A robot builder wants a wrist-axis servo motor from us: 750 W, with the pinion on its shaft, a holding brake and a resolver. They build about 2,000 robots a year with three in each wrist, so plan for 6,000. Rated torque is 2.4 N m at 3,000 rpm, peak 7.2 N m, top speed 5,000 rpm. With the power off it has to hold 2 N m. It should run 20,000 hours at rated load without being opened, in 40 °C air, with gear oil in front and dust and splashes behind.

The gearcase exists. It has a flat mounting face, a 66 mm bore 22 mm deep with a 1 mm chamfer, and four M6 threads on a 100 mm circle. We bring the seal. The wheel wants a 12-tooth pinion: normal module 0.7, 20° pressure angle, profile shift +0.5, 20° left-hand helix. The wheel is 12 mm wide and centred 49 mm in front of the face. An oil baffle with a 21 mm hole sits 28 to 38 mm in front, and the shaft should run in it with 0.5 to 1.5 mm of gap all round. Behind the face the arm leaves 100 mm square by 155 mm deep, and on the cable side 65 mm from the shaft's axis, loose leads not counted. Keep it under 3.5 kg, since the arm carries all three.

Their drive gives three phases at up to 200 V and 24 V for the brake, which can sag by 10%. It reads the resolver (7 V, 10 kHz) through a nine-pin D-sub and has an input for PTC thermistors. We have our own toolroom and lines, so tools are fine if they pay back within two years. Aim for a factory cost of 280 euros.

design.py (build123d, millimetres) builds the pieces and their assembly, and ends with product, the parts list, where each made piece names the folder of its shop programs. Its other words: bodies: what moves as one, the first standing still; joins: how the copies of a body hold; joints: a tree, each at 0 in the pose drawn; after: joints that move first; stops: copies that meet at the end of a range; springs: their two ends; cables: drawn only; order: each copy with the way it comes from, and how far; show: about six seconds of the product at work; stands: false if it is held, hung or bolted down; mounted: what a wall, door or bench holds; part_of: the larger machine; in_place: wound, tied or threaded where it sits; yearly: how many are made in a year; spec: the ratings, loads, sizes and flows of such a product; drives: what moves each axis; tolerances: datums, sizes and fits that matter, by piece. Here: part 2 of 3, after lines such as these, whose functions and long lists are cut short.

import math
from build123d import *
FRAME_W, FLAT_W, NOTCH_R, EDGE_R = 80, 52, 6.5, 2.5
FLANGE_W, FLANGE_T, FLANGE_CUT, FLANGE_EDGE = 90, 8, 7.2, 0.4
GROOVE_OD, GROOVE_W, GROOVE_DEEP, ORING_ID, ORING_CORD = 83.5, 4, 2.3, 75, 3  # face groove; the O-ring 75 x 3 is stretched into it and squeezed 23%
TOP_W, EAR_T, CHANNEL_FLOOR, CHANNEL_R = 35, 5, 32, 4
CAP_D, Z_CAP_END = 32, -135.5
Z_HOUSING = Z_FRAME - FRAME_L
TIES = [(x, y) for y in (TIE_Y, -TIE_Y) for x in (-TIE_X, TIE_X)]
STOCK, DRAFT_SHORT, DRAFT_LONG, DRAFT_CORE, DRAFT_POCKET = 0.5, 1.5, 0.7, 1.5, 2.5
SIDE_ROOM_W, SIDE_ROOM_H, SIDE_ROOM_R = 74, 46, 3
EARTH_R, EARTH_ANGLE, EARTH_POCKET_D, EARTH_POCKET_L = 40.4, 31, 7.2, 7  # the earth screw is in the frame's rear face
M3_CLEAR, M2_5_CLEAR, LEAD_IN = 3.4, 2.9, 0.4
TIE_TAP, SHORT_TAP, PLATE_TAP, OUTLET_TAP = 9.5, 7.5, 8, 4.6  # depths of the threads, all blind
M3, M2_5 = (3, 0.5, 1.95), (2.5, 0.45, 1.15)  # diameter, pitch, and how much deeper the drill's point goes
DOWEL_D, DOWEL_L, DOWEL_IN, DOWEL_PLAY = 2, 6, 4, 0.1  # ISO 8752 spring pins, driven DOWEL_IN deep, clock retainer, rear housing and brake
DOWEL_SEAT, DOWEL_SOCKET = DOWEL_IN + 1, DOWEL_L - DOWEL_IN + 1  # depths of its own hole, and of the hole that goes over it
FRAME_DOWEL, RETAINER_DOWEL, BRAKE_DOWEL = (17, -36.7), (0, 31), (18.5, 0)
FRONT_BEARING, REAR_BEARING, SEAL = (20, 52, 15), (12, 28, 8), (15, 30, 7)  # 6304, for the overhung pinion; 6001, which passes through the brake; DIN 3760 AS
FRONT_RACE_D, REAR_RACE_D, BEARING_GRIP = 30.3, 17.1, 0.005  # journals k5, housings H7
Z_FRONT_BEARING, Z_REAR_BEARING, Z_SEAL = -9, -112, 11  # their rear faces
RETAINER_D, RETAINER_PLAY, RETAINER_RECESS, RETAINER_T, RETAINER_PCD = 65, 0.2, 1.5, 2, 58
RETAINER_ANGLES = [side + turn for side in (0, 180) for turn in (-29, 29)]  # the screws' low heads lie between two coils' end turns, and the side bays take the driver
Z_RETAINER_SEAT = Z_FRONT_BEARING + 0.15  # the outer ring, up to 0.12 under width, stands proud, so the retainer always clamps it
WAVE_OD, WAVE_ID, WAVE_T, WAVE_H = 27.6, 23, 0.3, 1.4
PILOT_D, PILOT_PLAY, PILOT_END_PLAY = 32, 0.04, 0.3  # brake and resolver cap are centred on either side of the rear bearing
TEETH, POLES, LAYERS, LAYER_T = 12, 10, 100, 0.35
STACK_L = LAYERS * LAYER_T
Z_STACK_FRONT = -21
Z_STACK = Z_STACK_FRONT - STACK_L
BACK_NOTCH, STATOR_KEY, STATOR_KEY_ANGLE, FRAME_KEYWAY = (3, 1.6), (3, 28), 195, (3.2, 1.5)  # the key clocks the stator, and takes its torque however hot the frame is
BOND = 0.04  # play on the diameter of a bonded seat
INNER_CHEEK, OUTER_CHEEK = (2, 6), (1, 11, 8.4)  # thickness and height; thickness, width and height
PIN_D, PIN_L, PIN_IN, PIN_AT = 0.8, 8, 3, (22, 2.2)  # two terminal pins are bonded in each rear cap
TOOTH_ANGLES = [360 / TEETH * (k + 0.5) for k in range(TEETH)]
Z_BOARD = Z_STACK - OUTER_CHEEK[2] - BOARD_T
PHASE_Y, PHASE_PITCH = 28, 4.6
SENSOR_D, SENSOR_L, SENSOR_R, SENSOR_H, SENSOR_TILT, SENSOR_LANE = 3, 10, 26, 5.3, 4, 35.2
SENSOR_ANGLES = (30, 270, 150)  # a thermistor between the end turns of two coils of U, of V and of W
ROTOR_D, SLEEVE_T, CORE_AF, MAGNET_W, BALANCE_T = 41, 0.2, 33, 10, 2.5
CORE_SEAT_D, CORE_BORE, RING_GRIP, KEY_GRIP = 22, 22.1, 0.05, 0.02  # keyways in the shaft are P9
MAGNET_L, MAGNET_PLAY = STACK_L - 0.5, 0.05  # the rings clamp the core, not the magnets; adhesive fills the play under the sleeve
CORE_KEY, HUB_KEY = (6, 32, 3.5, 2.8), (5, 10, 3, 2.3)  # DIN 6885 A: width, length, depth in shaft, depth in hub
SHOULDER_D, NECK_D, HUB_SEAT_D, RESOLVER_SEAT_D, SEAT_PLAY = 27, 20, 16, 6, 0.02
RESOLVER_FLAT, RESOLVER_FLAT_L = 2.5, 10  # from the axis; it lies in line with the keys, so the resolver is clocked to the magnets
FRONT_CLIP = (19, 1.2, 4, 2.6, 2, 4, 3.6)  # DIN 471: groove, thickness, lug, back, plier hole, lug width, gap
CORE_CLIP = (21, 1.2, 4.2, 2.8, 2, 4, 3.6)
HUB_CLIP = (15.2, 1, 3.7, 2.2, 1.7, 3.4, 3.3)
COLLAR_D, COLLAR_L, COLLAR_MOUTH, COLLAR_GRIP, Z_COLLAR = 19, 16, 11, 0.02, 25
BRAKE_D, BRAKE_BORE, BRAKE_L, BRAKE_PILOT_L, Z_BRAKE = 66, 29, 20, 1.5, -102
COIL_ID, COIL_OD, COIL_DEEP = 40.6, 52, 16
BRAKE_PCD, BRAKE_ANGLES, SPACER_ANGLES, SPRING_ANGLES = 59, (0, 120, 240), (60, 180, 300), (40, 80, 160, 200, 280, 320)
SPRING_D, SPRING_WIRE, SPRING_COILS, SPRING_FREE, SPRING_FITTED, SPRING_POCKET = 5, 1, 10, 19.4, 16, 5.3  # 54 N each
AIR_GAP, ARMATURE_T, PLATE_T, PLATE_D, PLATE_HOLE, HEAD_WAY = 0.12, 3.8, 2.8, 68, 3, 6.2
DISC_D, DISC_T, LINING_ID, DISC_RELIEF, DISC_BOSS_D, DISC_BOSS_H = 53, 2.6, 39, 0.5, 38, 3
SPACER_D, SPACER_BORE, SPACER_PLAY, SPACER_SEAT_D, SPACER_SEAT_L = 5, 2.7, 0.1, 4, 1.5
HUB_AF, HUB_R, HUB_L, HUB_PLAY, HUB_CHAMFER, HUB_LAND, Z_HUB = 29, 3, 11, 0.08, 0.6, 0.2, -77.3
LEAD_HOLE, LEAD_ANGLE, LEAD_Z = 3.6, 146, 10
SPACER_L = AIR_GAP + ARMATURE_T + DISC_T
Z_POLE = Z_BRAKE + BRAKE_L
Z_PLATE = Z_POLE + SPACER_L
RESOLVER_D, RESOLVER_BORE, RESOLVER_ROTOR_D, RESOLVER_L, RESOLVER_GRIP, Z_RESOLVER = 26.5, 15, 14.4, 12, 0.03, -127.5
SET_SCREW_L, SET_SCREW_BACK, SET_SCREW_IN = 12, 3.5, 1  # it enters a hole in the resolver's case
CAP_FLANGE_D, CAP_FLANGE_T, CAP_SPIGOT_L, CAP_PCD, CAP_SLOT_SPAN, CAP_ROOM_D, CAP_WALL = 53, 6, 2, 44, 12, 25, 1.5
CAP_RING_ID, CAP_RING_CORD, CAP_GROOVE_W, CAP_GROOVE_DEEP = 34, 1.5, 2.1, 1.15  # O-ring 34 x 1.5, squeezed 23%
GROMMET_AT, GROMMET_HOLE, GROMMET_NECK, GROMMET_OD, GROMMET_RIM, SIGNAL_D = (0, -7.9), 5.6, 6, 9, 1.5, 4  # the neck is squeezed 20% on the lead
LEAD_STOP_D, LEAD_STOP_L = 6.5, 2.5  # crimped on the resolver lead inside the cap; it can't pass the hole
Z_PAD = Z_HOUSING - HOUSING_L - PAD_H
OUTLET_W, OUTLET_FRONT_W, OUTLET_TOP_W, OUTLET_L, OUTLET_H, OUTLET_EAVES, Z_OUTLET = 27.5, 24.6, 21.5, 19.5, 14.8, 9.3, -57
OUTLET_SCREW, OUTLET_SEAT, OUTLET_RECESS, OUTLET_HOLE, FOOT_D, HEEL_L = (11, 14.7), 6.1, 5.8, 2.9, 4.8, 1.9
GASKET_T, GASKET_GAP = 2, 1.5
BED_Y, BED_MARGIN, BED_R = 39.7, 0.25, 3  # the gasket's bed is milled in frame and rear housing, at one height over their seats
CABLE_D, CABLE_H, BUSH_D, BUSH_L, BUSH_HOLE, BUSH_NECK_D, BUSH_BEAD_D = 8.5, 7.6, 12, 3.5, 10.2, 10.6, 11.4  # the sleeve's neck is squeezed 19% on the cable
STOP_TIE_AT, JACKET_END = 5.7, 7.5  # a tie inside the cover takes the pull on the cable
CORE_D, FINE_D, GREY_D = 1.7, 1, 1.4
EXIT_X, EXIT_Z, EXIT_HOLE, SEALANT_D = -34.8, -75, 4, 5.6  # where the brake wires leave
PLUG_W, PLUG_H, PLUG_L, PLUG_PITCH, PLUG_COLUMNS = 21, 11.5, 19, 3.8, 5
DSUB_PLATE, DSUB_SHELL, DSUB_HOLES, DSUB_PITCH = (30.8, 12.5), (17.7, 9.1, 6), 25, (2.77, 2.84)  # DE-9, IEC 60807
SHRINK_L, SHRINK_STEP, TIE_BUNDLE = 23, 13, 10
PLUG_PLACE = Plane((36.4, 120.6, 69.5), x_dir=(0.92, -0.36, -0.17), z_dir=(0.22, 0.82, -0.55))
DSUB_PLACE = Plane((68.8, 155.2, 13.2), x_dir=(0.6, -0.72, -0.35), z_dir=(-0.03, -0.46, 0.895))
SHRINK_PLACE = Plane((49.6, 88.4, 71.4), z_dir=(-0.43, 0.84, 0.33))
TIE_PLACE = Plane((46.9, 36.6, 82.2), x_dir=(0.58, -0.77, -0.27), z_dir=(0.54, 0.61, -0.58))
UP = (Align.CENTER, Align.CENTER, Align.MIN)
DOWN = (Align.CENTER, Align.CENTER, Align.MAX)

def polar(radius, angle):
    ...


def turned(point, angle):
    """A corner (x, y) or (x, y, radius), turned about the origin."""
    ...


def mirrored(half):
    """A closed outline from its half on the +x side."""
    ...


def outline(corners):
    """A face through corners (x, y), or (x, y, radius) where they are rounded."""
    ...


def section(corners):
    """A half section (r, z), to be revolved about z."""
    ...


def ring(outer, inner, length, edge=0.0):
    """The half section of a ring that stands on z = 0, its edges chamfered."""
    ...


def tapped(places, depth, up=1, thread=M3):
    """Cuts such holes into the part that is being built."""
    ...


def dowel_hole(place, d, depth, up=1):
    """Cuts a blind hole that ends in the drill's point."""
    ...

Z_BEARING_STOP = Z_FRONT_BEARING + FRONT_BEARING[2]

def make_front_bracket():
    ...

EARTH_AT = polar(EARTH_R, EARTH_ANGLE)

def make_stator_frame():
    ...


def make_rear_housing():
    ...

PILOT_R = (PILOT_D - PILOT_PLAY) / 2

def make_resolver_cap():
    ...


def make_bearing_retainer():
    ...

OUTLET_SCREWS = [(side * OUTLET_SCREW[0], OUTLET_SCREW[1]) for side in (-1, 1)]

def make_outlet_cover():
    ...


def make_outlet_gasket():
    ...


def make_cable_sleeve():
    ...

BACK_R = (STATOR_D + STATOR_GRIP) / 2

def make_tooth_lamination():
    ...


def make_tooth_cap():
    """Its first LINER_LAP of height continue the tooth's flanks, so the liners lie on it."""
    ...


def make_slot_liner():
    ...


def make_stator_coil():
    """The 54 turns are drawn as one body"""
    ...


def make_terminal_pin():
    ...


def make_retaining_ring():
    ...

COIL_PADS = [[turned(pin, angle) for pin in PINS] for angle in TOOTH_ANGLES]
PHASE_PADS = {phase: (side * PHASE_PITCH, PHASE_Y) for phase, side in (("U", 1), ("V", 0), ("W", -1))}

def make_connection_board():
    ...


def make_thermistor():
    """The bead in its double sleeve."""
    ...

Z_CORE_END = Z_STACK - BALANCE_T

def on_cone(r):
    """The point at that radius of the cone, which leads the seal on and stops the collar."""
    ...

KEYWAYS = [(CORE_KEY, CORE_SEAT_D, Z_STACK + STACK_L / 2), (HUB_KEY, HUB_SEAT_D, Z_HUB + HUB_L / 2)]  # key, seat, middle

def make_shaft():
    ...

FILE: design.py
# The collar passes over the teeth, and is pressed on the track as far as the cone
COLLAR_OUTSIDE = [(COLLAR_D / 2 - 1, 0), (COLLAR_D / 2, 1), (COLLAR_D / 2, COLLAR_L - 0.3), (COLLAR_D / 2 - 0.3, COLLAR_L)]
COLLAR_INSIDE = [(SEAL[0] / 2 + 0.3, 0), (SEAL[0] / 2, 0.5), *((r, z - Z_COLLAR) for r, z in (on_cone(SEAL[0] / 2), on_cone(COLLAR_MOUTH / 2))), (COLLAR_MOUTH / 2, COLLAR_L)]


def make_pinion_collar():
    with BuildPart() as collar:
        revolve(section([*COLLAR_OUTSIDE, *reversed(COLLAR_INSIDE)]), Axis.Z)
    return collar.part


# Ten flats for the magnets, with a nib between each two
NIB = [(CORE_AF / 2, MAGNET_W / 2 + 0.05), (CORE_AF / 2 + 0.6, MAGNET_W / 2 + 0.05)]
CORE_OUTLINE = [turned(p, 360 / POLES * k) for k in range(POLES) for p in [*((x, -y) for x, y in reversed(NIB)), *NIB]]


def keyed_bore(diameter, key, seat):
    """A bore with a keyway on +x."""
    with BuildSketch(mode=Mode.PRIVATE) as bore:
        Circle(diameter / 2)
        Rectangle(seat / 2 + key[3], key[0] + 0.03, align=(Align.MIN, Align.CENTER))
        fillet(bore.vertices().group_by(Axis.X)[-1], 0.25)
    return bore.sketch.face()


def make_rotor_lamination():
    with BuildPart() as lamination:
        extrude(outline(CORE_OUTLINE), LAYER_T)
        extrude(keyed_bore(CORE_BORE, CORE_KEY, CORE_SEAT_D), LAYER_T, mode=Mode.SUBTRACT)
    return lamination.part


BALANCE_D = ROTOR_D - 2 * SLEEVE_T - 2 * BOND


def make_magnet():
    with BuildPart() as magnet:
        with BuildSketch():
            Circle(ROTOR_D / 2 - SLEEVE_T - MAGNET_PLAY)
            with Locations((CORE_AF / 2, 0)):
                Rectangle(MAGNET_W, MAGNET_W, align=(Align.MIN, Align.CENTER), mode=Mode.INTERSECT)
        extrude(amount=MAGNET_L)
        chamfer(magnet.edges().filter_by(Axis.Z), 0.2)
    return magnet.part


def make_balancing_ring():
    with BuildPart() as balancing:
        revolve(section(ring(BALANCE_D, CORE_SEAT_D, BALANCE_T, 0.3)), Axis.Z)
    return balancing.part


SLEEVE_L = STACK_L + 2 * BALANCE_T


def make_magnet_sleeve():
    with BuildPart() as sleeve:
        revolve(section(ring(ROTOR_D, ROTOR_D - 2 * SLEEVE_T, SLEEVE_L)), Axis.Z)
    return sleeve.part


# ======================================================================== brake
POCKET_DEEP = SPRING_FITTED - AIR_GAP
BRAKE_BACK = [(PILOT_R - 0.3, -BRAKE_PILOT_L), (PILOT_R, 0.3 - BRAKE_PILOT_L), (PILOT_R, 0), (BRAKE_D / 2 - 0.5, 0), (BRAKE_D / 2, 0.5)]


def make_brake_body():
    with BuildPart() as body:
        revolve(section([(BRAKE_BORE / 2, -BRAKE_PILOT_L), *BRAKE_BACK, (BRAKE_D / 2, BRAKE_L), (BRAKE_BORE / 2, BRAKE_L)]), Axis.Z)
        revolve(Pos(0, 0, BRAKE_L - COIL_DEEP) * section(ring(COIL_OD, COIL_ID, COIL_DEEP)), Axis.Z, mode=Mode.SUBTRACT)
        with Locations(*[(*polar(BRAKE_PCD / 2, a), BRAKE_L) for a in BRAKE_ANGLES]):
            Hole(M3_CLEAR / 2)
        with Locations(*[(*polar(BRAKE_PCD / 2, a), BRAKE_L) for a in SPRING_ANGLES]):
            Hole(SPRING_POCKET / 2, POCKET_DEEP)
        with Locations(*[(*polar(BRAKE_PCD / 2, a), BRAKE_L) for a in SPACER_ANGLES]):
            CounterSinkHole(SPACER_SEAT_D / 2, SPACER_SEAT_D / 2 + 0.2, SPACER_SEAT_L, 90)
        tapped([(*polar(BRAKE_PCD / 2, a), BRAKE_L) for a in SPACER_ANGLES], PLATE_TAP, thread=M2_5)
        dowel_hole((*BRAKE_DOWEL, 0), DOWEL_D, DOWEL_SEAT, up=-1)
        with BuildSketch(Plane((*polar(BRAKE_D / 2, LEAD_ANGLE), LEAD_Z), z_dir=(*polar(-1, LEAD_ANGLE), 0))):
            Circle(LEAD_HOLE / 2)
        extrude(amount=(BRAKE_D - COIL_OD) / 2 + 1, mode=Mode.SUBTRACT)
    return body.part


def make_brake_coil():
    with BuildPart() as coil:
        revolve(section(ring(COIL_OD - 0.2, COIL_ID + 0.2, COIL_DEEP - 0.7, 0.5)), Axis.Z)
    return coil.part


def notched_ring(outer, inner, *notches):
    """A ring with three notches in its rim for each (width, first angle)."""
    with BuildSketch(mode=Mode.PRIVATE) as rim:
        Circle(outer / 2)
        for width, angle in notches:
            with PolarLocations(BRAKE_PCD / 2 + 5, 3, angle):
                SlotCenterToCenter(10, width, mode=Mode.SUBTRACT)
        fillet(rim.vertices().filter_by(lambda v: abs(math.hypot(v.X, v.Y) - outer / 2) < 0.01 and abs(v.Y) > 0.01), 2)
        Circle(inner / 2, mode=Mode.SUBTRACT)
    return rim.sketch.face()


def make_brake_armature():
    """Three notches slide on the spacers, and three let the mounting screws' heads by."""
    with BuildPart() as armature:
        extrude(notched_ring(BRAKE_D, BRAKE_BORE, (SPACER_D + SPACER_PLAY, SPACER_ANGLES[0]), (HEAD_WAY, BRAKE_ANGLES[0])), ARMATURE_T)
    return armature.part


def make_brake_plate():
    with BuildPart() as plate:
        extrude(notched_ring(PLATE_D, LINING_ID, (HEAD_WAY, BRAKE_ANGLES[0])), PLATE_T)
        with PolarLocations(BRAKE_PCD / 2, 3, SPACER_ANGLES[0]):
            Hole(PLATE_HOLE / 2)
    return plate.part


def disc_section(facing=0.0):
    """The friction disc before its hexagon: it rubs on its outer ring only, and its boss lengthens the flats."""
    bore, top = HUB_AF / 2 - 0.3, DISC_T + DISC_BOSS_H
    return section([(bore, DISC_RELIEF), (LINING_ID / 2 - DISC_RELIEF, DISC_RELIEF), (LINING_ID / 2 + facing, -facing), (DISC_D / 2, -facing), (DISC_D / 2, DISC_T + facing),
                    (DISC_BOSS_D / 2, DISC_T + facing), (DISC_BOSS_D / 2 - 0.1, top), (bore + 1.3, top), (bore + 0.1, top - 1.2)])


def make_friction_disc():
    with BuildPart() as disc:
        revolve(disc_section(), Axis.Z)
        with BuildSketch():
            RegularPolygon((HUB_AF + HUB_PLAY) / 2, 6, major_radius=False)
        extrude(amount=DISC_T + DISC_BOSS_H, mode=Mode.SUBTRACT)
    return disc.part


def hub_hexagon(inset=0.0):
    return outline([(*polar((HUB_AF / 2 - inset) / math.cos(math.radians(30)), 60 * k), HUB_R - inset) for k in range(6)])


def hub_blank():
    """The hub without its bore. One chamfer leads it into the disc, the other clears the fillet at the shaft's shoulder."""
    mouth = HUB_SEAT_D / 2 + HUB_LAND
    with BuildPart(mode=Mode.PRIVATE) as hub:
        extrude(Plane.XY.offset(HUB_CHAMFER) * hub_hexagon(), HUB_L - HUB_CHAMFER)
        extrude(Plane.XY.offset(HUB_CHAMFER) * hub_hexagon(HUB_LAND), -HUB_CHAMFER, taper=45)
        with Locations((0, 0, HUB_L)):
            Cone(mouth, mouth + HUB_CHAMFER, HUB_CHAMFER, align=DOWN, mode=Mode.SUBTRACT)
    return hub.part


def make_brake_hub():
    with BuildPart() as hub:
        add(hub_blank())
        extrude(keyed_bore(HUB_SEAT_D, HUB_KEY, HUB_SEAT_D), HUB_L, mode=Mode.SUBTRACT)
    return hub.part


SPIGOT_R, SPIGOT_END = (SPACER_SEAT_D - PILOT_PLAY) / 2, PILOT_END_PLAY - SPACER_SEAT_L
SPACER_OUTSIDE = [(SPIGOT_R - 0.3, SPIGOT_END), (SPIGOT_R, SPIGOT_END + 0.3), (SPIGOT_R, 0), (SPACER_D / 2, 0)]


def make_brake_spacer():
    with BuildPart() as spacer:
        revolve(section([(SPACER_BORE / 2, SPIGOT_END), *SPACER_OUTSIDE, (SPACER_D / 2, SPACER_L), (SPACER_BORE / 2, SPACER_L)]), Axis.Z)
    return spacer.part


def make_brake_spring():
    with BuildPart() as spring:
        revolve(section(ring(SPRING_D, SPRING_D - 2 * SPRING_WIRE, SPRING_FITTED)), Axis.Z)
    return spring.part


# ======================================================================== bought parts
def make_ring(outer, inner, length, edge=0.0):
    """Plain washers and sleeves."""
    with BuildPart() as part:
        revolve(section(ring(outer, inner, length, edge)), Axis.Z)
    return part.part


def make_resolver_rotor():
    with BuildPart() as rotor:
        revolve(section(ring(RESOLVER_ROTOR_D, RESOLVER_SEAT_D, RESOLVER_L, 0.3)), Axis.Z)
        with Locations((RESOLVER_FLAT + SEAT_PLAY, 0, 0.3)):
            Box(1, RESOLVER_SEAT_D, RESOLVER_FLAT_L - 0.5, align=(Align.MIN, Align.CENTER, Align.MIN))
    return rotor.part


def make_resolver_stator():
    with BuildPart() as stator:
        revolve(section(ring(RESOLVER_D, RESOLVER_BORE, RESOLVER_L, 0.3)), Axis.Z)
        with BuildSketch(Plane.YZ.offset(SET_SCREW_IN - RESOLVER_D / 2)):
            with Locations((0, Z_PAD - SET_SCREW_BACK - Z_RESOLVER)):
                Circle(M3[0] / 2 + 0.05)
        extrude(amount=-SET_SCREW_IN, mode=Mode.SUBTRACT)
    return stator.part


def ball_row(size, race, play=0.0):
    """The room that a bearing's balls sweep; it dips into the inner ring's raceway."""
    ball = 0.3 * (size[1] - size[0]) / 2
    return Pos(0, 0, size[2] / 2) * Solid.make_torus(race / 2 + 0.6 * ball, ball + play)


def make_inner_ring(size, race):
    with BuildPart() as inner:
        revolve(section(ring(race, size[0], size[2], 0.4)), Axis.Z)
        add(ball_row(size, race, 0.05), mode=Mode.SUBTRACT)
    return inner.part


def make_outer_ring(size, race):
    """A bearing's outer ring with its balls and shields."""
    a, b, w = race / 2 + 0.1, size[1] / 2, size[2]
    lip = b - 0.4 * (b - a)
    with BuildPart() as outer:
        revolve(section([(a, 0.3), (lip, 0.3), (lip, 0), (b - 0.5, 0), (b, 0.5), (b, w - 0.5), (b - 0.5, w), (lip, w), (lip, w - 0.3), (a, w - 0.3)]), Axis.Z)
        add(ball_row(size, race))
    return outer.part


def make_shaft_seal():
    r, h, w = SEAL[0] / 2, (SEAL[1] - SEAL[0]) / 2, SEAL[2]
    case = [(0.93, 0), (1, 0.1), (1, 0.9), (0.93, 1), (0.76, 1), (0.72, 0.95), (0.72, 0.28)]
    lips = [(0.3, 0.28), (0.25, 0.42), (0.3, 0.56), (0.41, 0.6), (0.41, 0.72), (0.3, 0.76), (0.36, 0.8), (0.36, 0.88), (0.3, 0.95), (0.23, 0.95), (0, 0.72),
            (0.205, 0.28), (0.2, 0.18), (0, 0.1), (0, 0.04), (0.22, 0)]
    with BuildPart() as seal:
        revolve(section([*((r + a * h, b * w) for a, b in case), *((r + a * w, b * w) for a, b in lips)]), Axis.Z)
    return seal.part


def make_o_ring(inner, cord):
    with BuildPart() as o_ring:
        Torus((inner + cord) / 2, cord / 2)
    return o_ring.part


def make_wave_washer():
    wave, turns = (WAVE_H - WAVE_T) / 2, range(0, 360, 10)
    rims = [Edge.make_spline([(*polar(d / 2, a), wave + polar(wave, 3 * a)[0]) for a in turns], periodic=True) for d in (WAVE_ID, WAVE_OD)]
    with BuildPart() as washer:
        extrude(Face.make_surface_from_curves(*rims), amount=WAVE_T, dir=(0, 0, 1))
    return washer.part


def make_circlip(size):
    groove, thickness, lug, back, hole, wide, gap = size
    inner, across = groove / 2, (gap + wide) / 2
    with BuildPart() as clip:
        with BuildSketch():
            with Locations((0, 0.2 * back)):
                Circle(inner + 0.8 * back)
            with Locations((-across, -0.6 * inner), (across, -0.6 * inner)):
                Rectangle(wide, inner + lug, align=(Align.CENTER, Align.MAX))
            Circle(inner + lug, mode=Mode.INTERSECT)
            Circle(inner, mode=Mode.SUBTRACT)
            Rectangle(gap, inner + 2 * lug, align=(Align.CENTER, Align.MAX), mode=Mode.SUBTRACT)
            with Locations(*[(side * across, -math.sqrt((inner + lug - hole) ** 2 - across**2)) for side in (-1, 1)]):
                Circle(hole / 2, mode=Mode.SUBTRACT)
        extrude(amount=thickness)
    return clip.part


def make_key(size):
    with BuildPart() as key:
        with BuildSketch():
            SlotOverall(size[1], size[0])
        extrude(amount=size[0])
        chamfer(key.faces().filter_by(Plane.XY).edges(), 0.3)
    return key.part


def make_dowel():
    """ISO 8752, closed up in its hole."""
    with BuildPart() as dowel:
        Cylinder(DOWEL_D / 2, DOWEL_L, align=UP)
        chamfer(dowel.edges().filter_by(GeomType.CIRCLE), 0.2)
        Cylinder(DOWEL_D / 2 - 0.4, DOWEL_L, align=UP, mode=Mode.SUBTRACT)
        Box(0.24, DOWEL_D, DOWEL_L, align=(Align.CENTER, Align.MAX, Align.MIN), mode=Mode.SUBTRACT)
    return dowel.part


def make_set_screw():
    """ISO 4026 M3."""
    with BuildPart() as screw:
        revolve(section([(0, -SET_SCREW_L), (1, -SET_SCREW_L), (1.5, 0.5 - SET_SCREW_L), (1.5, -0.3), (1.2, 0), (0, 0)]), Axis.Z)
        with BuildSketch():
            RegularPolygon(0.75, 6, major_radius=False)
        extrude(amount=-2, mode=Mode.SUBTRACT)
    return screw.part


def make_cap_screw(length):
    """ISO 4762 M3."""
    with BuildPart() as screw:
        revolve(section([(0, -length), (1.15, -length), (1.5, 0.35 - length), (1.5, 0), (2.75, 0), (2.75, 2.7), (2.45, 3), (0, 3)]), Axis.Z)
        with BuildSketch(Plane.XY.offset(3)):
            RegularPolygon(1.25, 6, major_radius=False)
        extrude(amount=-1.6, mode=Mode.SUBTRACT)
    return screw.part


def make_pan_screw(length):
    """ISO 7045 M2.5."""
    with BuildPart() as screw:
        revolve(section([(0, -length), (0.95, -length), (1.25, 0.3 - length), (1.25, 0), (2.5, 0), (2.5, 2.1, 1.15), (0, 2.1)]), Axis.Z)
        with BuildSketch(Plane.XY.offset(2.1)):
            Rectangle(2.6, 0.6)
            Rectangle(0.6, 2.6)
        extrude(amount=-1.2, mode=Mode.SUBTRACT)
    return screw.part


def make_button_screw(length):
    """ISO 7380 M2.5."""
    with BuildPart() as screw:
        with BuildSketch(Plane.XZ):
            with BuildLine():
                Polyline((0.95, 1.4), (0, 1.4), (0, -length), (0.95, -length), (1.25, 0.3 - length), (1.25, 0), (2.35, 0), (2.35, 0.2))
                ThreePointArc((2.35, 0.2), (2.15, 0.55), (0.95, 1.4))
            make_face()
        revolve(axis=Axis.Z)
        with BuildSketch(Plane.XY.offset(1.4)):
            RegularPolygon(0.75, 6, major_radius=False)
        extrude(amount=-0.9, mode=Mode.SUBTRACT)
    return screw.part


LOCK_T, WASHER_T, END_WASHER_T, TERMINAL_T = 0.8, 0.5, 0.8, 0.75


def make_lock_washer():
    """DIN 127 B, M3, pressed flat."""
    with BuildPart() as washer:
        revolve(section(ring(6.2, 3.6, LOCK_T)), Axis.Z)
        with Locations(Location((3.1, 0, LOCK_T / 2), (30, 0, 0))):
            Box(3.1, 0.25, 4 * LOCK_T, mode=Mode.SUBTRACT)
    return washer.part


def make_ring_terminal():
    """The lug and its insulating sleeve are drawn as one"""
    with BuildPart() as terminal:
        with BuildSketch():
            Circle(2.85)
            Rectangle(5.5, 2.8, align=(Align.MIN, Align.CENTER))
            Circle(1.6, mode=Mode.SUBTRACT)
        extrude(amount=TERMINAL_T)
        with BuildSketch(Plane.YZ.offset(5)):
            with Locations((0, 1.65)):
                Circle(2.15)
                Circle(0.9, mode=Mode.SUBTRACT)
        extrude(amount=10)
    return terminal.part


def make_grommet():
    bore, neck, rim, f = SIGNAL_D / 2, GROMMET_NECK / 2, GROMMET_OD / 2, GROMMET_RIM
    with BuildPart() as grommet:
        revolve(section([(bore, f), (rim, f, 0.6), (rim, 0, 0.6), (neck, 0), (neck, -CAP_WALL), (rim, -CAP_WALL, 0.6), (rim, -CAP_WALL - f, 0.6), (bore, -CAP_WALL - f)]), Axis.Z)
    return grommet.part


def make_sealant():
    with BuildPart() as bead:
        revolve(section([(0, -2.8), (EXIT_HOLE / 2 - 0.02, -2.8), (EXIT_HOLE / 2 - 0.02, 0), (SEALANT_D / 2, 0), (SEALANT_D / 2 - 0.6, 1.2, 1), (0, 1.2)]), Axis.Z)
        with BuildSketch():
            SlotOverall(2 * GREY_D + 0.2, GREY_D + 0.1, rotation=90)
        extrude(amount=3, both=True, mode=Mode.SUBTRACT)
    return bead.part


def plug_way(column, row):
    """A contact's place on the plug's wire face; row 0 lies beside the latch."""
    return (column - (PLUG_COLUMNS - 1) / 2) * PLUG_PITCH, (row - 0.5) * PLUG_PITCH


def make_power_plug():
    """The wire face lies on z = 0, the plug mates toward +z, and the latch is on -y."""
    ways = [plug_way(c, r) for c in range(PLUG_COLUMNS) for r in (0, 1)]
    with BuildPart() as plug:
        with BuildSketch():
            RectangleRounded(PLUG_W, PLUG_H, 2.5)
        extrude(amount=PLUG_L)
        with BuildSketch(Plane.XY.offset(5)):  # grip collar
            RectangleRounded(PLUG_W + 3, PLUG_H + 3, 3.5)
        extrude(amount=3)
        with BuildSketch(Plane.XY.offset(8)):  # keying ribs
            with Locations(*[(side * 7.2, -PLUG_H / 2) for side in (-1, 1)]):
                SlotOverall(3.6, 2.2, rotation=90)
        extrude(amount=PLUG_L - 8)
        with BuildSketch(Plane.YZ):  # latch
            back = -PLUG_H / 2
            add(outline([(back, PLUG_L), (back - 2.8, PLUG_L, 1.5), (back - 3.6, 9), (back - 2.4, 9), (back - 1.6, PLUG_L - 3), (back, PLUG_L - 3)]))
        extrude(amount=2.4, both=True)
        with Locations(*[(x, y, z) for x, y in ways for z in (0, PLUG_L)]):
            Box(3, 3, 8, mode=Mode.SUBTRACT)
    return plug.part


def dsub_d(inset):
    w, h = DSUB_SHELL[0] / 2 - inset, DSUB_SHELL[1] / 2 - inset
    return outline(mirrored([(w + 0.4, h, 2.6 - inset), (w + 0.4 - 2 * h * math.tan(math.radians(10)), -h, 2.6 - inset)]))


DSUB_PINS = [((k - (n - 1) / 2) * DSUB_PITCH[0], y * DSUB_PITCH[1] / 2) for n, y in ((5, 1), (4, -1)) for k in range(n)]
DSUB_BACK, DSUB_ENTRY = 9, (-9.5, 0, -6)


def make_dsub_shell():
    with BuildPart() as shell:
        with BuildSketch():
            RectangleRounded(*DSUB_PLATE, 1)
            with GridLocations(DSUB_HOLES, 0, 2, 1):
                Circle(1.55, mode=Mode.SUBTRACT)
        extrude(amount=-0.8)
        extrude(dsub_d(0), DSUB_SHELL[2])
        extrude(dsub_d(0.4), DSUB_SHELL[2], both=True, mode=Mode.SUBTRACT)
    return shell.part


def make_dsub_insert():
    """The insulator with its nine pins, and the potted back where the lead comes in from one end."""
    with BuildPart() as insert:
        extrude(Pos(0, 0, -0.8) * dsub_d(0.4), 1.6)
        with BuildSketch(Plane.XY.offset(-0.8)):
            RectangleRounded(-2 * DSUB_ENTRY[0], 10.5, 2.5)
        extrude(amount=0.8 - DSUB_BACK)
        with Locations(*DSUB_PINS):
            Cylinder(0.5, DSUB_SHELL[2] - 0.5, align=UP)
    return insert.part


def make_heat_shrink():
    wide, narrow = CABLE_D / 2 + 0.05, 3.2
    with BuildPart() as shrink:
        revolve(section([(wide, 0), (wide + 0.7, 0), (wide + 0.7, SHRINK_STEP + 0.4, 2), (narrow + 0.7, SHRINK_STEP + 2.4, 2), (narrow + 0.7, SHRINK_L), (narrow, SHRINK_L), (narrow, SHRINK_STEP + 2), (wide, SHRINK_STEP)]), Axis.Z)
    return shrink.part


def make_cable_tie(bundle):
    r = bundle / 2
    with BuildPart() as tie:
        with Locations((-r - 1.4, -1, 0)):
            Box(2.8, 4.4, 4)
        fillet(tie.edges(), 1)
        revolve(Pos(0, 0, -1.25) * section(ring(2 * r + 2, 2 * r, 2.5, 0.2)), Axis.Z)
    return tie.part


# ======================================================================== assembly
MOTOR = Pos(0, 0, FLANGE_W / 2) * Rot(90, 0, 0)
OUTLET = Pos(0, -Z_OUTLET, FLANGE_W / 2 + BED_Y)
SHOULDER_Y = FLAT_W / 2 + (EXIT_Z - Z_HOUSING - STOCK) * math.tan(math.radians(DRAFT_LONG))
Z_MIDDLE = Z_STACK + STACK_L / 2
Z_LEAD_STOP = Z_CAP_END + CAP_WALL + GROMMET_RIM


def at(z, xy=(0, 0), turn=0, flip=False):
    """A place in the motor's frame; flipped, the piece's +z points to the rear."""
    return MOTOR * Pos(*xy, z) * Rot(0, 0, turn) * Rot(180 * flip, 0, 0)


def in_keyway(key, seat, middle):
    return MOTOR * Pos(seat / 2 - key[2], 0, middle) * Rot(0, 90, 0)


# Where each kind of M3 screw has its captive lock washer. The screws beside rotor and brake have none, but thread-locking adhesive
LOCKED = {"Tie screw": [at(Z_HOUSING - EAR_T - WASHER_T, xy, flip=True) for xy in TIES],
          "Cap screw": [at(Z_PAD - CAP_FLANGE_T - WASHER_T, polar(CAP_PCD / 2, a), flip=True) for a in BRAKE_ANGLES],
          "Earth screw": [at(Z_HOUSING - TERMINAL_T, EARTH_AT, flip=True)],
          "Resolver screw": [at(Z_RESOLVER - END_WASHER_T, flip=True)]}
ON_LOCK, UNDER_LOCK = Pos(0, 0, LOCK_T), Pos(0, 0, -WASHER_T)

if __name__ == "__main__":
    tooth, core, tooth_cap, liner, coil, magnet = make_tooth_lamination(), make_rotor_lamination(), make_tooth_cap(), make_slot_liner(), make_stator_coil(), make_magnet()
    retaining, balancing, spacer, spring = make_retaining_ring(), make_balancing_ring(), make_brake_spacer(), make_brake_spring()
    tie_screw, brake_screw, cap_screw, short_screw = make_cap_screw(65), make_cap_screw(25), make_cap_screw(12), make_cap_screw(8)
    plate_screw, pan_screw, lock_washer, washer = make_pan_screw(16), make_pan_screw(10), make_lock_washer(), make_ring(7, 3.2, WASHER_T)
    dowel, pin, thermistor, button_screw = make_dowel(), make_terminal_pin(), make_thermistor(), make_button_screw(8)
    assembly = Compound(children=[
        at(0) * make_front_bracket(),  # Front bracket-1
        at(Z_HOUSING) * make_stator_frame(),  # Stator frame-1
        at(Z_HOUSING) * make_rear_housing(),  # Rear housing-1
        *[at(z + DOWEL_IN - DOWEL_L, xy) * dowel for z, xy in ((Z_RETAINER_SEAT, RETAINER_DOWEL), (Z_HOUSING, FRAME_DOWEL), (Z_BRAKE, BRAKE_DOWEL))],  # Dowel
        *[place * lock_washer for places in LOCKED.values() for place in places],  # Lock washer
        *[place * UNDER_LOCK * washer for place in LOCKED["Tie screw"]],  # Tie washer
        *[place * ON_LOCK * tie_screw for place in LOCKED["Tie screw"]],  # Tie screw
        at(ORING_CORD / 2 - GROOVE_DEEP) * make_o_ring(ORING_ID, ORING_CORD),  # Flange O-ring-1
        at(Z_SEAL) * make_shaft_seal(),  # Shaft seal-1
        at(Z_FRONT_BEARING) * make_outer_ring(FRONT_BEARING, FRONT_RACE_D),  # Front bearing outer-1
        at(Z_FRONT_BEARING) * make_inner_ring(FRONT_BEARING, FRONT_RACE_D),  # Front bearing inner-1
        at(Z_FRONT_BEARING - RETAINER_T) * make_bearing_retainer(),  # Bearing retainer-1

        *[at(Z_FRONT_BEARING - RETAINER_T, polar(RETAINER_PCD / 2, a), flip=True) * button_screw for a in RETAINER_ANGLES],  # Retainer screw
        at(Z_REAR_BEARING) * make_outer_ring(REAR_BEARING, REAR_RACE_D),  # Rear bearing outer-1
        at(Z_REAR_BEARING) * make_inner_ring(REAR_BEARING, REAR_RACE_D),  # Rear bearing inner-1
        at(Z_REAR_BEARING - WAVE_H) * make_wave_washer(),  # Wave washer-1
        *[at(Z_STACK + k * LAYER_T, turn=a) * tooth for a in TOOTH_ANGLES for k in range(LAYERS)],  # Tooth lamination
        *[at(z, turn=a, flip=z == Z_STACK) * tooth_cap for a in TOOTH_ANGLES for z in (Z_STACK, Z_STACK_FRONT)],  # Tooth cap
        *[at(Z_STACK - INNER_CHEEK[1] + PIN_IN, xy, flip=True) * pin for pads in COIL_PADS for xy in pads],  # Terminal pin
        *[at(Z_MIDDLE, turn=a, flip=flip) * liner for a in TOOTH_ANGLES for flip in (False, True)],  # Slot liner
        *[at(Z_MIDDLE, turn=a) * coil for a in TOOTH_ANGLES],  # Stator coil
        *[at(z, flip=z == Z_STACK) * retaining for z in (Z_STACK, Z_STACK_FRONT)],  # Retaining ring
        at(Z_MIDDLE, polar(BACK_R - BACK_NOTCH[1], STATOR_KEY_ANGLE), STATOR_KEY_ANGLE) * Rot(0, 90, 0) * make_key(STATOR_KEY),  # Stator key-1
        at(Z_BOARD) * make_connection_board(),  # Connection board-1
        *[at(Z_STACK - SENSOR_H, polar(SENSOR_R, a), a) * Rot(0, 90 + SENSOR_TILT, 0) * thermistor for a in SENSOR_ANGLES],  # Thermistor
        at(0) * make_shaft(),  # Shaft-1
        at(Z_COLLAR) * make_pinion_collar(),  # Pinion collar-1
        at(Z_BEARING_STOP) * make_circlip(FRONT_CLIP),  # Bearing circlip-1
        in_keyway(*KEYWAYS[0]) * make_key(CORE_KEY),  # Rotor key-1
        *[at(Z_STACK_FRONT - (k + 1) * LAYER_T) * core for k in range(LAYERS)],  # Rotor lamination
        *[at(Z_STACK_FRONT - MAGNET_L, turn=360 / POLES * k) * magnet for k in range(POLES)],  # Magnet
        *[at(z) * balancing for z in (Z_STACK_FRONT, Z_CORE_END)],  # Balancing ring
        at(Z_CORE_END) * make_magnet_sleeve(),  # Magnet sleeve-1
        at(Z_CORE_END, flip=True) * make_circlip(CORE_CLIP),  # Core circlip-1
        in_keyway(*KEYWAYS[1]) * make_key(HUB_KEY),  # Hub key-1
        at(Z_HUB) * make_brake_hub(),  # Brake hub-1
        at(Z_HUB, flip=True) * make_circlip(HUB_CLIP),  # Hub circlip-1
        at(Z_BRAKE) * make_brake_body(),  # Brake body-1
        at(Z_POLE - COIL_DEEP) * make_brake_coil(),  # Brake coil-1
        at(Z_BRAKE + LEAD_Z, polar(COIL_OD / 2, LEAD_ANGLE), LEAD_ANGLE) * Rot(0, 90, 0) * make_ring(LEAD_HOLE - BOND, 3, (BRAKE_D - COIL_OD) / 2),  # Lead bush-1
        *[at(Z_POLE - POCKET_DEEP, polar(BRAKE_PCD / 2, a)) * spring for a in SPRING_ANGLES],  # Brake spring
        *[at(Z_POLE, polar(BRAKE_PCD / 2, a)) * spacer for a in SPACER_ANGLES],  # Brake spacer
        at(Z_POLE + AIR_GAP) * make_brake_armature(),  # Brake armature-1
        at(Z_PLATE - DISC_T) * make_friction_disc(),  # Friction disc-1
        at(Z_PLATE) * make_brake_plate(),  # Brake plate-1
        *[at(Z_PLATE + PLATE_T, polar(BRAKE_PCD / 2, a)) * plate_screw for a in SPACER_ANGLES],  # Plate screw
        *[at(Z_POLE, polar(BRAKE_PCD / 2, a)) * brake_screw for a in BRAKE_ANGLES],  # Brake screw
        at(Z_HOUSING, EARTH_AT, EARTH_ANGLE + 180, flip=True) * make_ring_terminal(),  # Earth terminal-1
        LOCKED["Earth screw"][0] * ON_LOCK * short_screw,  # Earth screw-1
        at(Z_RESOLVER) * make_resolver_rotor(),  # Resolver rotor-1
        at(Z_RESOLVER, flip=True) * make_ring(9, 3.2, END_WASHER_T),  # End washer-1
        LOCKED["Resolver screw"][0] * ON_LOCK * short_screw,  # Resolver screw-1
        at(Z_RESOLVER) * make_resolver_stator(),  # Resolver stator-1
        at(Z_PAD) * make_resolver_cap(),  # Resolver cap-1
        at(Z_PAD - SET_SCREW_BACK, (SET_SCREW_IN - RESOLVER_D / 2 - SET_SCREW_L, 0)) * Rot(0, -90, 0) * make_set_screw(),  # Set screw-1
        at(Z_PAD - CAP_GROOVE_DEEP + CAP_RING_CORD / 2) * make_o_ring(CAP_RING_ID, CAP_RING_CORD),  # Cap O-ring-1
        *[place * UNDER_LOCK * washer for place in LOCKED["Cap screw"]],  # Cap washer
        *[place * ON_LOCK * cap_screw for place in LOCKED["Cap screw"]],  # Cap screw
        at(Z_CAP_END, GROMMET_AT, flip=True) * make_grommet(),  # Grommet-1
        OUTLET * Pos(0, 0, (GASKET_GAP - GASKET_T) / 2) * make_outlet_gasket(),  # Outlet gasket-1
        OUTLET * make_outlet_cover(),  # Outlet cover-1
        OUTLET * Pos(0, 0.1, CABLE_H) * Rot(90, 0, 0) * make_cable_sleeve(),  # Cable sleeve-1
        *[OUTLET * Pos(x, y, OUTLET_SEAT) * pan_screw for x, y in OUTLET_SCREWS],  # Outlet screw
        at(EXIT_Z, (EXIT_X, SHOULDER_Y)) * Rot(-90, 0, 0) * make_sealant(),  # Wire sealant-1
        SHRINK_PLACE.location * make_heat_shrink(),  # Heat-shrink-1
        TIE_PLACE.location * make_cable_tie(TIE_BUNDLE),  # Cable tie-1
        OUTLET * Pos(0, STOP_TIE_AT, CABLE_H) * Rot(90, 0, 0) * make_cable_tie(CABLE_D),  # Cable stop-1
        at(Z_LEAD_STOP, GROMMET_AT) * make_ring(LEAD_STOP_D, SIGNAL_D, LEAD_STOP_L, 0.2),  # Lead stop-1
        PLUG_PLACE.location * make_power_plug(),  # Power plug-1
        DSUB_PLACE.location * make_dsub_shell(),  # Signal plug shell-1
        DSUB_PLACE.location * make_dsub_insert(),  # Signal plug insert-1
    ])


# ======================================================================== product
def spot(x, y, z):
    """A point of the motor's frame in the product's."""
    return [x, -z, FLANGE_W / 2 + y]


def outward(angle):
    """A direction square to the shaft."""
    x, y = polar(1, angle)
    return [x, 0, y]


def on(place, x, y, z):
    return list(place.from_local_coords((x, y, z)))


def copies(name, count):
    return [f"{name}-{k + 1}" for k in range(count)]


def cable(d, finish, *points):
    """A lead through points. Each is a place, or a place and a direction; without one it runs on from neighbour to neighbour."""
    places = [Vector(p[0] if len(p) == 2 else p) for p in points]
    legs = [(b - a).normalized() for a, b in zip(places, places[1:])]
    ways = [Vector(p[1]) if len(p) == 2 else legs[max(k - 1, 0)] + legs[min(k, len(legs) - 1)] for k, p in enumerate(points)]
    return {"d": d, "finish": finish, "through": [["housing", list(p), list(w.normalized())] for p, w in zip(places, ways)]}


FORE, AFT, ABOVE, BELOW = [0, -1, 0], [0, 1, 0], [0, 0, 1], [0, 0, -1]
CABLE_Y, Z_JACKET, Z_DROP = BED_Y + CABLE_H, Z_OUTLET - JACKET_END, Z_BOARD - 5.2
Z_EARTH, Z_LEAD_END = Z_HOUSING - 1.65, Z_LEAD_STOP + LEAD_STOP_L
Z_SENSORS = Z_STACK - SENSOR_H - (SENSOR_LANE - SENSOR_R) * math.tan(math.radians(SENSOR_TILT))


def phase_core(finish, x, pad):
    """From the end of the jacket, down through the notch, and forward into a pad of the board."""
    bend = Z_BOARD - Z_DROP
    return cable(CORE_D, finish, (spot(x, CABLE_Y, Z_JACKET), AFT), (spot(x, CABLE_Y, Z_DROP + bend), AFT), (spot(pad[0], CABLE_Y - 1.5 * bend, Z_DROP), BELOW),
                 (spot(pad[0], pad[1] + bend, Z_DROP), BELOW), (spot(*pad, Z_BOARD), FORE))


def round_the_caps(start, end):
    """Points of a thermistor lead between two angles, outside the caps' cheeks."""
    count = math.ceil(abs(end - start) / 30)
    angles = (start + (end - start) * k / count for k in range(count + 1))
    return [(spot(*polar(SENSOR_LANE, a), Z_SENSORS), outward(a + math.copysign(90, end - start))) for a in angles]


def fine_core(x, start, end):
    """From the end of the jacket, through the notch, forward past the board's rim, and round to a thermistor."""
    bend, y, drop = 3 * FINE_D, CABLE_Y - 2.2, Z_HOUSING - 1.3
    return cable(FINE_D, "#c9bd7a plastic", (spot(x, y, Z_JACKET), AFT), (spot(x, y, drop + bend), AFT), (spot(x, y - bend, drop), BELOW), (spot(x, SENSOR_LANE + bend, drop), BELOW),
                 (spot(x, SENSOR_LANE, drop + bend), FORE), *round_the_caps(start, end))


def core_outside(d, finish, x, y, way):
    """From the end of the jacket, out of the heat-shrink, and into a way of the plug."""
    out, into = list(SHRINK_PLACE.z_dir), list(PLUG_PLACE.z_dir)
    return cable(d, finish, (on(SHRINK_PLACE, x, y, SHRINK_STEP - 1), out), (on(SHRINK_PLACE, x, y, SHRINK_L - 1.5), out), (on(PLUG_PLACE, *plug_way(*way), 2), into), (on(PLUG_PLACE, *plug_way(*way), 4), into))


def brake_wire(side, way, loop):
    """From the coil, through the body's hole and the side bay, out through the sealant, and along the cable to the plug."""
    shift, out, into = side * GREY_D / 2, outward(LEAD_ANGLE), list(PLUG_PLACE.z_dir)
    z = Z_BRAKE + LEAD_Z + shift
    return cable(GREY_D, "#b4b7bc plastic", (spot(*polar(COIL_OD / 2 - 0.1, LEAD_ANGLE), z), out), (spot(*polar(BRAKE_D / 2 - 0.5, LEAD_ANGLE), z), out),
                 (spot(-31.8, 19.8, z + 4.5), [-0.35, -0.9, -0.25]), (spot(-34, 17.4, EXIT_Z - 5.2 + shift), [-0.2, -1, 0]),
                 (spot(EXIT_X, SIDE_ROOM_H / 2 - 0.5, EXIT_Z + shift), ABOVE), (spot(EXIT_X, SHOULDER_Y + 1, EXIT_Z + shift), ABOVE),
                 *loop, (on(PLUG_PLACE, *plug_way(*way), 0), into), (on(PLUG_PLACE, *plug_way(*way), 4), into))


def locks(screw):
    """The lock washers under one kind of screw."""
    kinds = [kind for kind, places in LOCKED.items() for _ in places]
    return [f"Lock washer-{k + 1}" for k, kind in enumerate(kinds) if kind == screw]


def bonded(names):
    return [[a, b, "glue"] for a, b in zip(names, names[1:])]


def put(names, way=None, travel=20):
    step = {"put": [names] if isinstance(names, str) else names}
    return {**step, "from": list(way), "travel": travel} if way else step


def with_washers(screw, plain=None):
    """Groups for screws that come with their washers captive."""
    return [{"group": f"{screw.lower()} {k}", "steps": [put(f"{screw}-{k}"), put(lock, FORE, 66), *([put(f"{plain}-{k}", FORE, 66)] if plain else [])]} for k, lock in enumerate(locks(screw), 1)]


STACKS = [copies("Tooth lamination", TEETH * LAYERS)[k * LAYERS:(k + 1) * LAYERS] for k in range(TEETH)]
CORE, MAGNETS, COILS = copies("Rotor lamination", LAYERS), copies("Magnet", POLES), copies("Stator coil", TEETH)


def tooth_joins(k):
    stack, (rear, front) = STACKS[k], (f"Tooth cap-{2 * k + 1}", f"Tooth cap-{2 * k + 2}")
    middle, pins = stack[LAYERS // 2], (f"Terminal pin-{2 * k + 1}", f"Terminal pin-{2 * k + 2}")
    return [*bonded([rear, *stack, front]), [f"Slot liner-{2 * k + 1}", middle, "glue"], [f"Slot liner-{2 * k + 2}", middle, "glue"], [COILS[k], front, "glue"],
            *([pin, other, how] for pin in pins for other, how in ((rear, "glue"), (COILS[k], "solder"), ("Connection board-1", "solder"))),
            ["Retaining ring-1", stack[0], "glue"], ["Retaining ring-2", stack[-1], "glue"]]


def tooth_steps(k):
    return {"group": f"tooth {k + 1}", "steps": [
        put(STACKS[k][0]), *(put(name, FORE, 2) for name in STACKS[k][1:]),
        put(f"Tooth cap-{2 * k + 1}", AFT, 5), put(f"Tooth cap-{2 * k + 2}", FORE, 5), put([f"Terminal pin-{2 * k + 1}", f"Terminal pin-{2 * k + 2}"], AFT, 6),
        put(f"Slot liner-{2 * k + 1}", outward(TOOTH_ANGLES[k] + 90), 8), put(f"Slot liner-{2 * k + 2}", outward(TOOTH_ANGLES[k] - 90), 8),
        {"put": [COILS[k]], "in_place": "wound"}]}  # the liners' long flaps are held open for the winder, and then fold over the coil


def made(folder, material, finish, **more):
    return {"folder": folder, "material": material, "finish": finish, **more}


def bought(name, material, finish, grams, **more):
    return {"bought": name, "material": material, "finish": finish, "grams": grams, **more}


product = {
    "name": "Robot wrist-axis servo motor with helical pinion",
    "yearly": 6000,
    "part_of": "robot wrist gearcase",
    "stands": False,
    "mounted": ["Front bracket-1"],
    "pieces": {
        "Front bracket": made("front_bracket", "aluminium A380", "cast aluminium"),
        "Stator frame": made("stator_frame", "aluminium 6063-T6", "#1c1c1e paint"),
        "Rear housing": made("rear_housing", "aluminium A380", "cast aluminium"),
        "Resolver cap": made("resolver_cap", "aluminium 6061-T6", "polished aluminium"),
        "Bearing retainer": made("bearing_retainer", "structural steel S355", "zinc steel"),
        "Outlet cover": made("outlet_cover", "PBT-GF30 V0", "#1e1e20 plastic"),
        "Outlet gasket": made("outlet_gasket", "rubber NBR", "black rubber"),
        "Cable sleeve": made("cable_sleeve", "rubber NBR", "black rubber"),
        "Tooth lamination": made("tooth_lamination", "electrical steel M270-35A", "steel"),
        "Tooth cap": made("tooth_cap", "PBT-GF30 V0", "#e8e2cf plastic"),
        "Slot liner": made("slot_liner", "PET", "#f1ecd8 plastic", flexible=True),
        "Retaining ring": made("retaining_ring", "PBT-GF30 V0", "#e8e2cf plastic"),
        "Connection board": made("connection_board", "FR4", "green"),
        "Shaft": made("shaft", "case-hardening steel 16MnCr5", "steel"),
        "Pinion collar": made("pinion_collar", "alloy steel 42CrMo4", "steel"),
        "Rotor lamination": made("rotor_lamination", "electrical steel M270-35A", "steel"),
        "Balancing ring": made("balancing_ring", "brass C360", "brass"),
        "Magnet sleeve": made("magnet_sleeve", "stainless steel 304", "stainless steel"),
        "Brake body": made("brake_body", "sintered steel", "steel"),
        "Brake armature": made("brake_armature", "mild steel S235", "steel"),
        "Brake plate": made("brake_plate", "mild steel S235", "steel"),
        "Friction disc": made("friction_disc", "bakelite", "#4a3b2c plastic"),
        "Brake hub": made("brake_hub", "sintered steel", "steel"),
        "Brake spacer": made("brake_spacer", "free-cutting steel 11SMnPb30", "steel"),
        "Brake spring": made("brake_spring", "spring steel", "spring steel"),
        "Stator coil": bought("enamelled copper wire 0.67 mm, class 180, wound on the tooth: 54 turns, 0.28 ohm, 3.7 A", "copper", "copper", 18),
        "Brake coil": bought("enamelled copper wire 0.265 mm, wound and potted: 1000 turns, 45 ohm, 24 V 13 W", "copper", "copper", 77),
        "Magnet": bought("neodymium arc magnet N42SH, 34.5 x 10 x 3.75", "neodymium", "nickel", 9.1),
        "Terminal pin": bought("terminal pin 0.8 x 8, tinned brass", "brass", "tin", 0.035),
        "Thermistor": bought("PTC thermistor 130 C, DIN 44082, one of a triple set, double sleeved for reinforced insulation, 4 kV", "ceramic in silicone sleeve", "#c8781e plastic", 0.2),
        "Resolver stator": bought("frameless brushless resolver stator, size 10, single speed, 7 V 10 kHz", "steel and copper", "steel", 26),
        "Resolver rotor": bought("frameless brushless resolver rotor, size 10, bore 6 with a flat", "steel and copper", "steel", 10),
        "Front bearing outer": bought("deep groove ball bearing 6304-2Z, 20 x 52 x 15, C 16.8 kN", "bearing steel 100Cr6", "steel", 103),
        "Front bearing inner": bought("deep groove ball bearing 6304-2Z, 20 x 52 x 15, C 16.8 kN", "bearing steel 100Cr6", "steel", 42),
        "Rear bearing outer": {"bought": "BEARING 6001"},
        "Rear bearing inner": {"bought": "BEARING 6001"},
        "Wave washer": bought("wave spring washer for bearing 6001, 27.6 x 23 x 0.3, 40 N", "spring steel", "bright steel", 0.43, flexible=True),
        "Shaft seal": bought("rotary shaft seal 15 x 30 x 7, type AS, FKM", "rubber FKM", "black rubber", 8.2),
        "Flange O-ring": {"bought": "ORING 75x3", "material": "rubber FKM", "finish": "black rubber"},
        "Cap O-ring": {"bought": "ORING 34x1.5", "finish": "black rubber"},
        "Bearing circlip": bought("shaft circlip DIN 471 20 x 1.2, groove 19 x 1.3", "spring steel", "blackened spring steel", 1.3),
        "Core circlip": bought("shaft circlip DIN 471 22 x 1.2, groove 21 x 1.3", "spring steel", "blackened spring steel", 1.5),
        "Hub circlip": bought("shaft circlip DIN 471 16 x 1, groove 15.2 x 1.1", "spring steel", "blackened spring steel", 0.76),
        "Rotor key": bought("parallel key DIN6885 A 6 x 6 x 32, steel C45", "steel C45", "bright steel", 8.7),
        "Hub key": bought("parallel key DIN6885 A 5 x 5 x 10, steel C45", "steel C45", "bright steel", 1.7),
        "Stator key": bought("parallel key DIN6885 A 3 x 3 x 28, steel C45", "steel C45", "bright steel", 1.9),
        "Dowel": bought("slotted spring pin ISO 8752 2 x 6, heavy duty, 2.82 kN", "spring steel", "oiled spring steel", 0.09, flexible=True),
        "Tie screw": {"bought": "ISO4762 M3x65", "finish": "nickel"},
        "Tie washer": {"bought": "ISO7089 M3", "finish": "nickel"},
        "Brake screw": {"bought": "ISO4762 M3x25"},
        "Plate screw": {"bought": "ISO7045 M2.5x16"},
        "Cap screw": {"bought": "ISO4762 M3x12"},
        "Set screw": {"bought": "ISO4026 M3x12"},
        "Retainer screw": {"bought": "ISO7380 M2.5x8"},
        "Earth screw": {"bought": "ISO4762 M3x8"},
        "Outlet screw": {"bought": "ISO7045 M2.5x10", "finish": "nickel"},
        "Cap washer": {"bought": "ISO7089 M3"},
        "Resolver screw": {"bought": "ISO4762 M3x8"},
        "End washer": bought("large or penny washer ISO7093 M3, 9 x 0.8, zinc steel", "zinc steel", "zinc steel", 0.35),
        "Lock washer": bought("spring lock washer M3, DIN 127 B, 3.1 x 6.2 x 0.8", "zinc steel", "zinc steel", 0.11),
        "Earth terminal": bought("earth ring lug M3, crimped, insulated, 0.75 mm2", "copper, tinned", "tin", 0.8),
        "Grommet": bought("rubber grommet 6 x 4, 1.5 mm panel", "rubber", "black rubber", 0.23),
        "Lead bush": bought("insulating sleeve, silicone on glass braid, bore 3", "silicone", "#d8d2c0 plastic", 0.03),
        "Wire sealant": bought("silicone potting sealant", "silicone", "#8a8468 plastic", 0.05),
        "Heat-shrink": bought("heat-shrink sleeve 12/4, adhesive lined", "polyolefin", "#2a2a2c plastic", 0.6),
        "Cable tie": bought("miniature low-head cable tie, 2.5 wide, nylon, 80 N", "pa66", "natural white nylon", 0.3, flexible=True),
        "Cable stop": bought("miniature low-head cable tie, 2.5 wide, nylon, 80 N", "pa66", "natural white nylon", 0.3, flexible=True),
        "Lead stop": bought("crimp collar for 4 mm screened cable, 6.5 x 2.5", "brass", "tin", 0.4),
        "Power plug": bought("power plug, 10 ways, keyed and latched, crimp contacts 13 A 300 V", "pa66", "black plastic", 7),
        "Signal plug shell": bought("D-sub plug DE-9, 9 pins, potted side entry", "steel", "nickel", 2.3),
        "Signal plug insert": bought("D-sub plug DE-9, 9 pins, potted side entry", "PBT", "#3a3a38 plastic", 3),
    },
    "bodies": {
        "housing": ["Front bracket-1"],
        "rotor": ["Shaft-1", "Pinion collar-1", "Front bearing inner-1", "Rear bearing inner-1", "Bearing circlip-1", "Core circlip-1", "Rotor key-1", *CORE, *MAGNETS,
                  *copies("Balancing ring", 2), "Magnet sleeve-1", "Hub key-1", "Brake hub-1", "Hub circlip-1", "Friction disc-1", "Resolver rotor-1", "End washer-1", *locks("Resolver screw"), "Resolver screw-1"],
        "armature": ["Brake armature-1"],
    },
    "joins": [
        *(join for k in range(TEETH) for join in tooth_joins(k)),  # bonding varnish between the sheets and round the winding
        [STACKS[TOOTH_ANGLES.index(STATOR_KEY_ANGLE)][LAYERS // 2], "Stator frame-1", "press"],  # the frame is shrunk on the whole ring of teeth, and keyed to this one
        *([name, COILS[round(a * TEETH / 360)], "glue"] for name, a in zip(copies("Thermistor", 3), SENSOR_ANGLES)),
        *bonded(["Balancing ring-1", *CORE]),
        *([name, "Shaft-1", "glue"] for name in CORE),  # retaining compound takes the play out of bore and key
        # The magnets drive the core through its nibs and the adhesive on their flats, which also fills the sleeve from ring to ring
        *([name, "Magnet sleeve-1", "glue"] for name in (*MAGNETS, *copies("Balancing ring", 2))),
        *([name, "Shaft-1", "press"] for name in ("Balancing ring-1", "Balancing ring-2", "Front bearing inner-1", "Rear bearing inner-1", "Pinion collar-1", "Rotor key-1", "Hub key-1")),
        *([name, other, "press"] for name, other in zip(copies("Dowel", 3), ("Front bracket-1", "Stator frame-1", "Brake body-1"))),
        *bonded(["Front bracket-1", "Stator frame-1", "Rear housing-1"]),  # anaerobic flange sealant cures in both joints, round the tie screws too
        ["Shaft seal-1", "Front bracket-1", "press"],  # its rubber case is sold over size, and drawn as fitted
        ["Flange O-ring-1", "Front bracket-1", "press"],  # stretched on the groove's inner flank
        *([name, "Brake body-1", "glue"] for name in ("Brake coil-1", "Lead bush-1")),
        ["Resolver stator-1", "Resolver cap-1", "press"],
        ["Wire sealant-1", "Rear housing-1", "glue"],
        ["Bearing circlip-1", "Shaft-1", "snap"],
        ["Core circlip-1", "Shaft-1", "snap"],
        ["Hub circlip-1", "Shaft-1", "snap"],
        ["Grommet-1", "Resolver cap-1", "snap"],
        ["Cable sleeve-1", "Outlet cover-1", "snap"],
    ],
    "joints": [
        {"name": "shaft", "type": "hinge", "on": "housing", "moves": "rotor", "at": spot(0, 0, 0), "axis": FORE, "after": {"brake": AIR_GAP}},
        {"name": "brake", "type": "slide", "on": "housing", "moves": "armature", "at": spot(0, 0, Z_POLE), "axis": AFT, "range": [0, AIR_GAP]},
    ],
    "stops": [
        {"joint": "brake", "at": 0, "between": ["Brake armature-1", "Friction disc-1"]},
        {"joint": "brake", "at": AIR_GAP, "between": ["Brake armature-1", "Brake body-1"]},
    ],
    "springs": [{"copy": f"Brake spring-{k + 1}", "from": ["housing", spot(*polar(BRAKE_PCD / 2, a), Z_POLE - POCKET_DEEP)], "to": ["armature", spot(*polar(BRAKE_PCD / 2, a), Z_POLE + AIR_GAP)]}
                for k, a in enumerate(SPRING_ANGLES)],
    # Motor: 216 turns a phase, with the magnets hot and the iron's saturation counted, give 2.4 N m at 3.7 A and 7.2 N m at 12.3 A;
    # 197 V between lines at 5000 rpm, so the drive weakens the field near top speed.
    # Brake: 6 x 54 N on two faces at 23.2 mm hold 4.2 N m with a friction of 0.28, and 2.5 N m with 0.17. At 130 C and 10% under voltage
    # the coil gives 333 ampere-turns, which pull 345 N over twice the new gap, against 313 N of the springs there.
    "drives": [
        {"joint": "shaft", "by": ["Stator coil-1", "Magnet-1"], "rated": 2.4, "peak": 7.2, "speed": 30000, "brake": True},
    ],
    # Rails, all from the robot's controller, which fuses them, and whose stop circuit cuts the first two:
    #   three phases, 200 V, 3.7 A (12.3 A peak): power plug - red, white and blue 0.75 mm2 cores - board - terminal pins - four coils a phase - star point
    #   brake, 24 V DC, 0.53 A: power plug - two grey wires - brake coil; without current the springs hold the shaft
    #   thermistor input, 2.5 V, 2 mA: power plug - two fine cores, double insulated - three sleeved PTCs in series, one in each phase; none of it touches the board
    #   resolver, 7 V 10 kHz, 50 mA: D-sub - white lead with three screened pairs (excitation, sine, cosine) - resolver stator
    #   protective earth: power plug - green-yellow core - ring terminal on its own screw in the frame; the bare joint faces and the tie screws earth both castings
    "cables": [
        cable(CABLE_D, "#2b2b2d rubber", (spot(0, CABLE_Y, Z_JACKET), FORE), (spot(0, CABLE_Y, Z_OUTLET + 2.5), FORE),
              ((6, 38.2, 93.2), (0.63, -0.77, 0.08)), ((23.3, 29.1, 93.6), (0.98, -0.15, -0.13)), ((40.6, 31.5, 87.2), (0.79, 0.34, -0.51)),
              ((51, 43, 76.4), (0.28, 0.8, -0.52)), ((53.7, 60.2, 68.6), (0.07, 0.97, -0.23)), ((52.9, 77.5, 68.2), (-0.2, 0.97, 0.16)),
              (on(SHRINK_PLACE, 0, 0, 0), list(SHRINK_PLACE.z_dir)), (on(SHRINK_PLACE, 0, 0, SHRINK_STEP - 1), list(SHRINK_PLACE.z_dir))),
        phase_core("red plastic", 3, PHASE_PADS["U"]),
        phase_core("white plastic", -1, PHASE_PADS["V"]),
        phase_core("blue plastic", -3, PHASE_PADS["W"]),
        fine_core(0.5, 82, SENSOR_ANGLES[0] + 2),
        *(cable(FINE_D, "#c9bd7a plastic", *round_the_caps(a - 2, a - 118)) for a in SENSOR_ANGLES[:2]),
        fine_core(-2.2, 100, SENSOR_ANGLES[2] - 2),
        cable(CORE_D, "#8fb84a plastic", (spot(1, CABLE_Y, Z_JACKET), AFT), (spot(2.3, CABLE_Y - 6, Z_EARTH), BELOW), (spot(2.3, PHASE_Y, Z_EARTH), BELOW),
              (spot(13.5, 15.2, Z_EARTH), outward(-25)), *((spot(*polar(EARTH_R - back, EARTH_ANGLE), Z_EARTH), outward(EARTH_ANGLE)) for back in (15, 7))),
        core_outside(CORE_D, "white plastic", -2.2, 0.6, (1, 1)),
        core_outside(CORE_D, "red plastic", -1.6, -1.3, (1, 0)),
        core_outside(CORE_D, "blue plastic", 0.1, -1.9, (2, 0)),
        core_outside(CORE_D, "#8fb84a plastic", 2, -1, (3, 0)),
        core_outside(FINE_D, "#c9bd7a plastic", 0.2, 0.8, (2, 1)),
        core_outside(FINE_D, "#c9bd7a plastic", 1.9, 0.6, (3, 1)),
        brake_wire(-1, (0, 0), [(-32.3, 77.3, 77.5), (-26.7, 82.3, 84), (-20.5, 86.9, 92), (-10, 86.2, 98), (-0.8, 80.3, 102), (4.2, 71.1, 104), (7.6, 62.4, 104), (10.6, 49.5, 101),
                                (15.6, 43.2, 98), (25, 37.5, 96), (34.2, 35, 93), (41.2, 36.1, 89.1), (45.8, 40, 84.8), (49.7, 52, 78.5), (49.8, 66, 76), (44.9, 77.8, 78),
                                (35, 88.4, 80), (24.8, 99.4, 83), (21.7, 107.2, 83.5), (24.4, 114.8, 79.6)]),
        brake_wire(1, (0, 1), [(-31.6, 75.8, 77), (-25.6, 79.4, 82), (-18.2, 81.8, 90), (-8.6, 78.9, 98.5), (0.4, 72.4, 102), (7.2, 63.9, 105.7), (12.5, 55.6, 105), (16.7, 46.6, 101.5),
                               (21.9, 40, 98.5), (29.1, 35.2, 96.8), (35.5, 34, 94.1), (42.4, 35.3, 90.2), (47.1, 39.6, 85.4), (52, 53.3, 78.5), (52.3, 69.8, 76), (44.8, 77.6, 80),
                               (36.1, 89.5, 82), (28.2, 102.4, 82), (27, 110.6, 78)]),
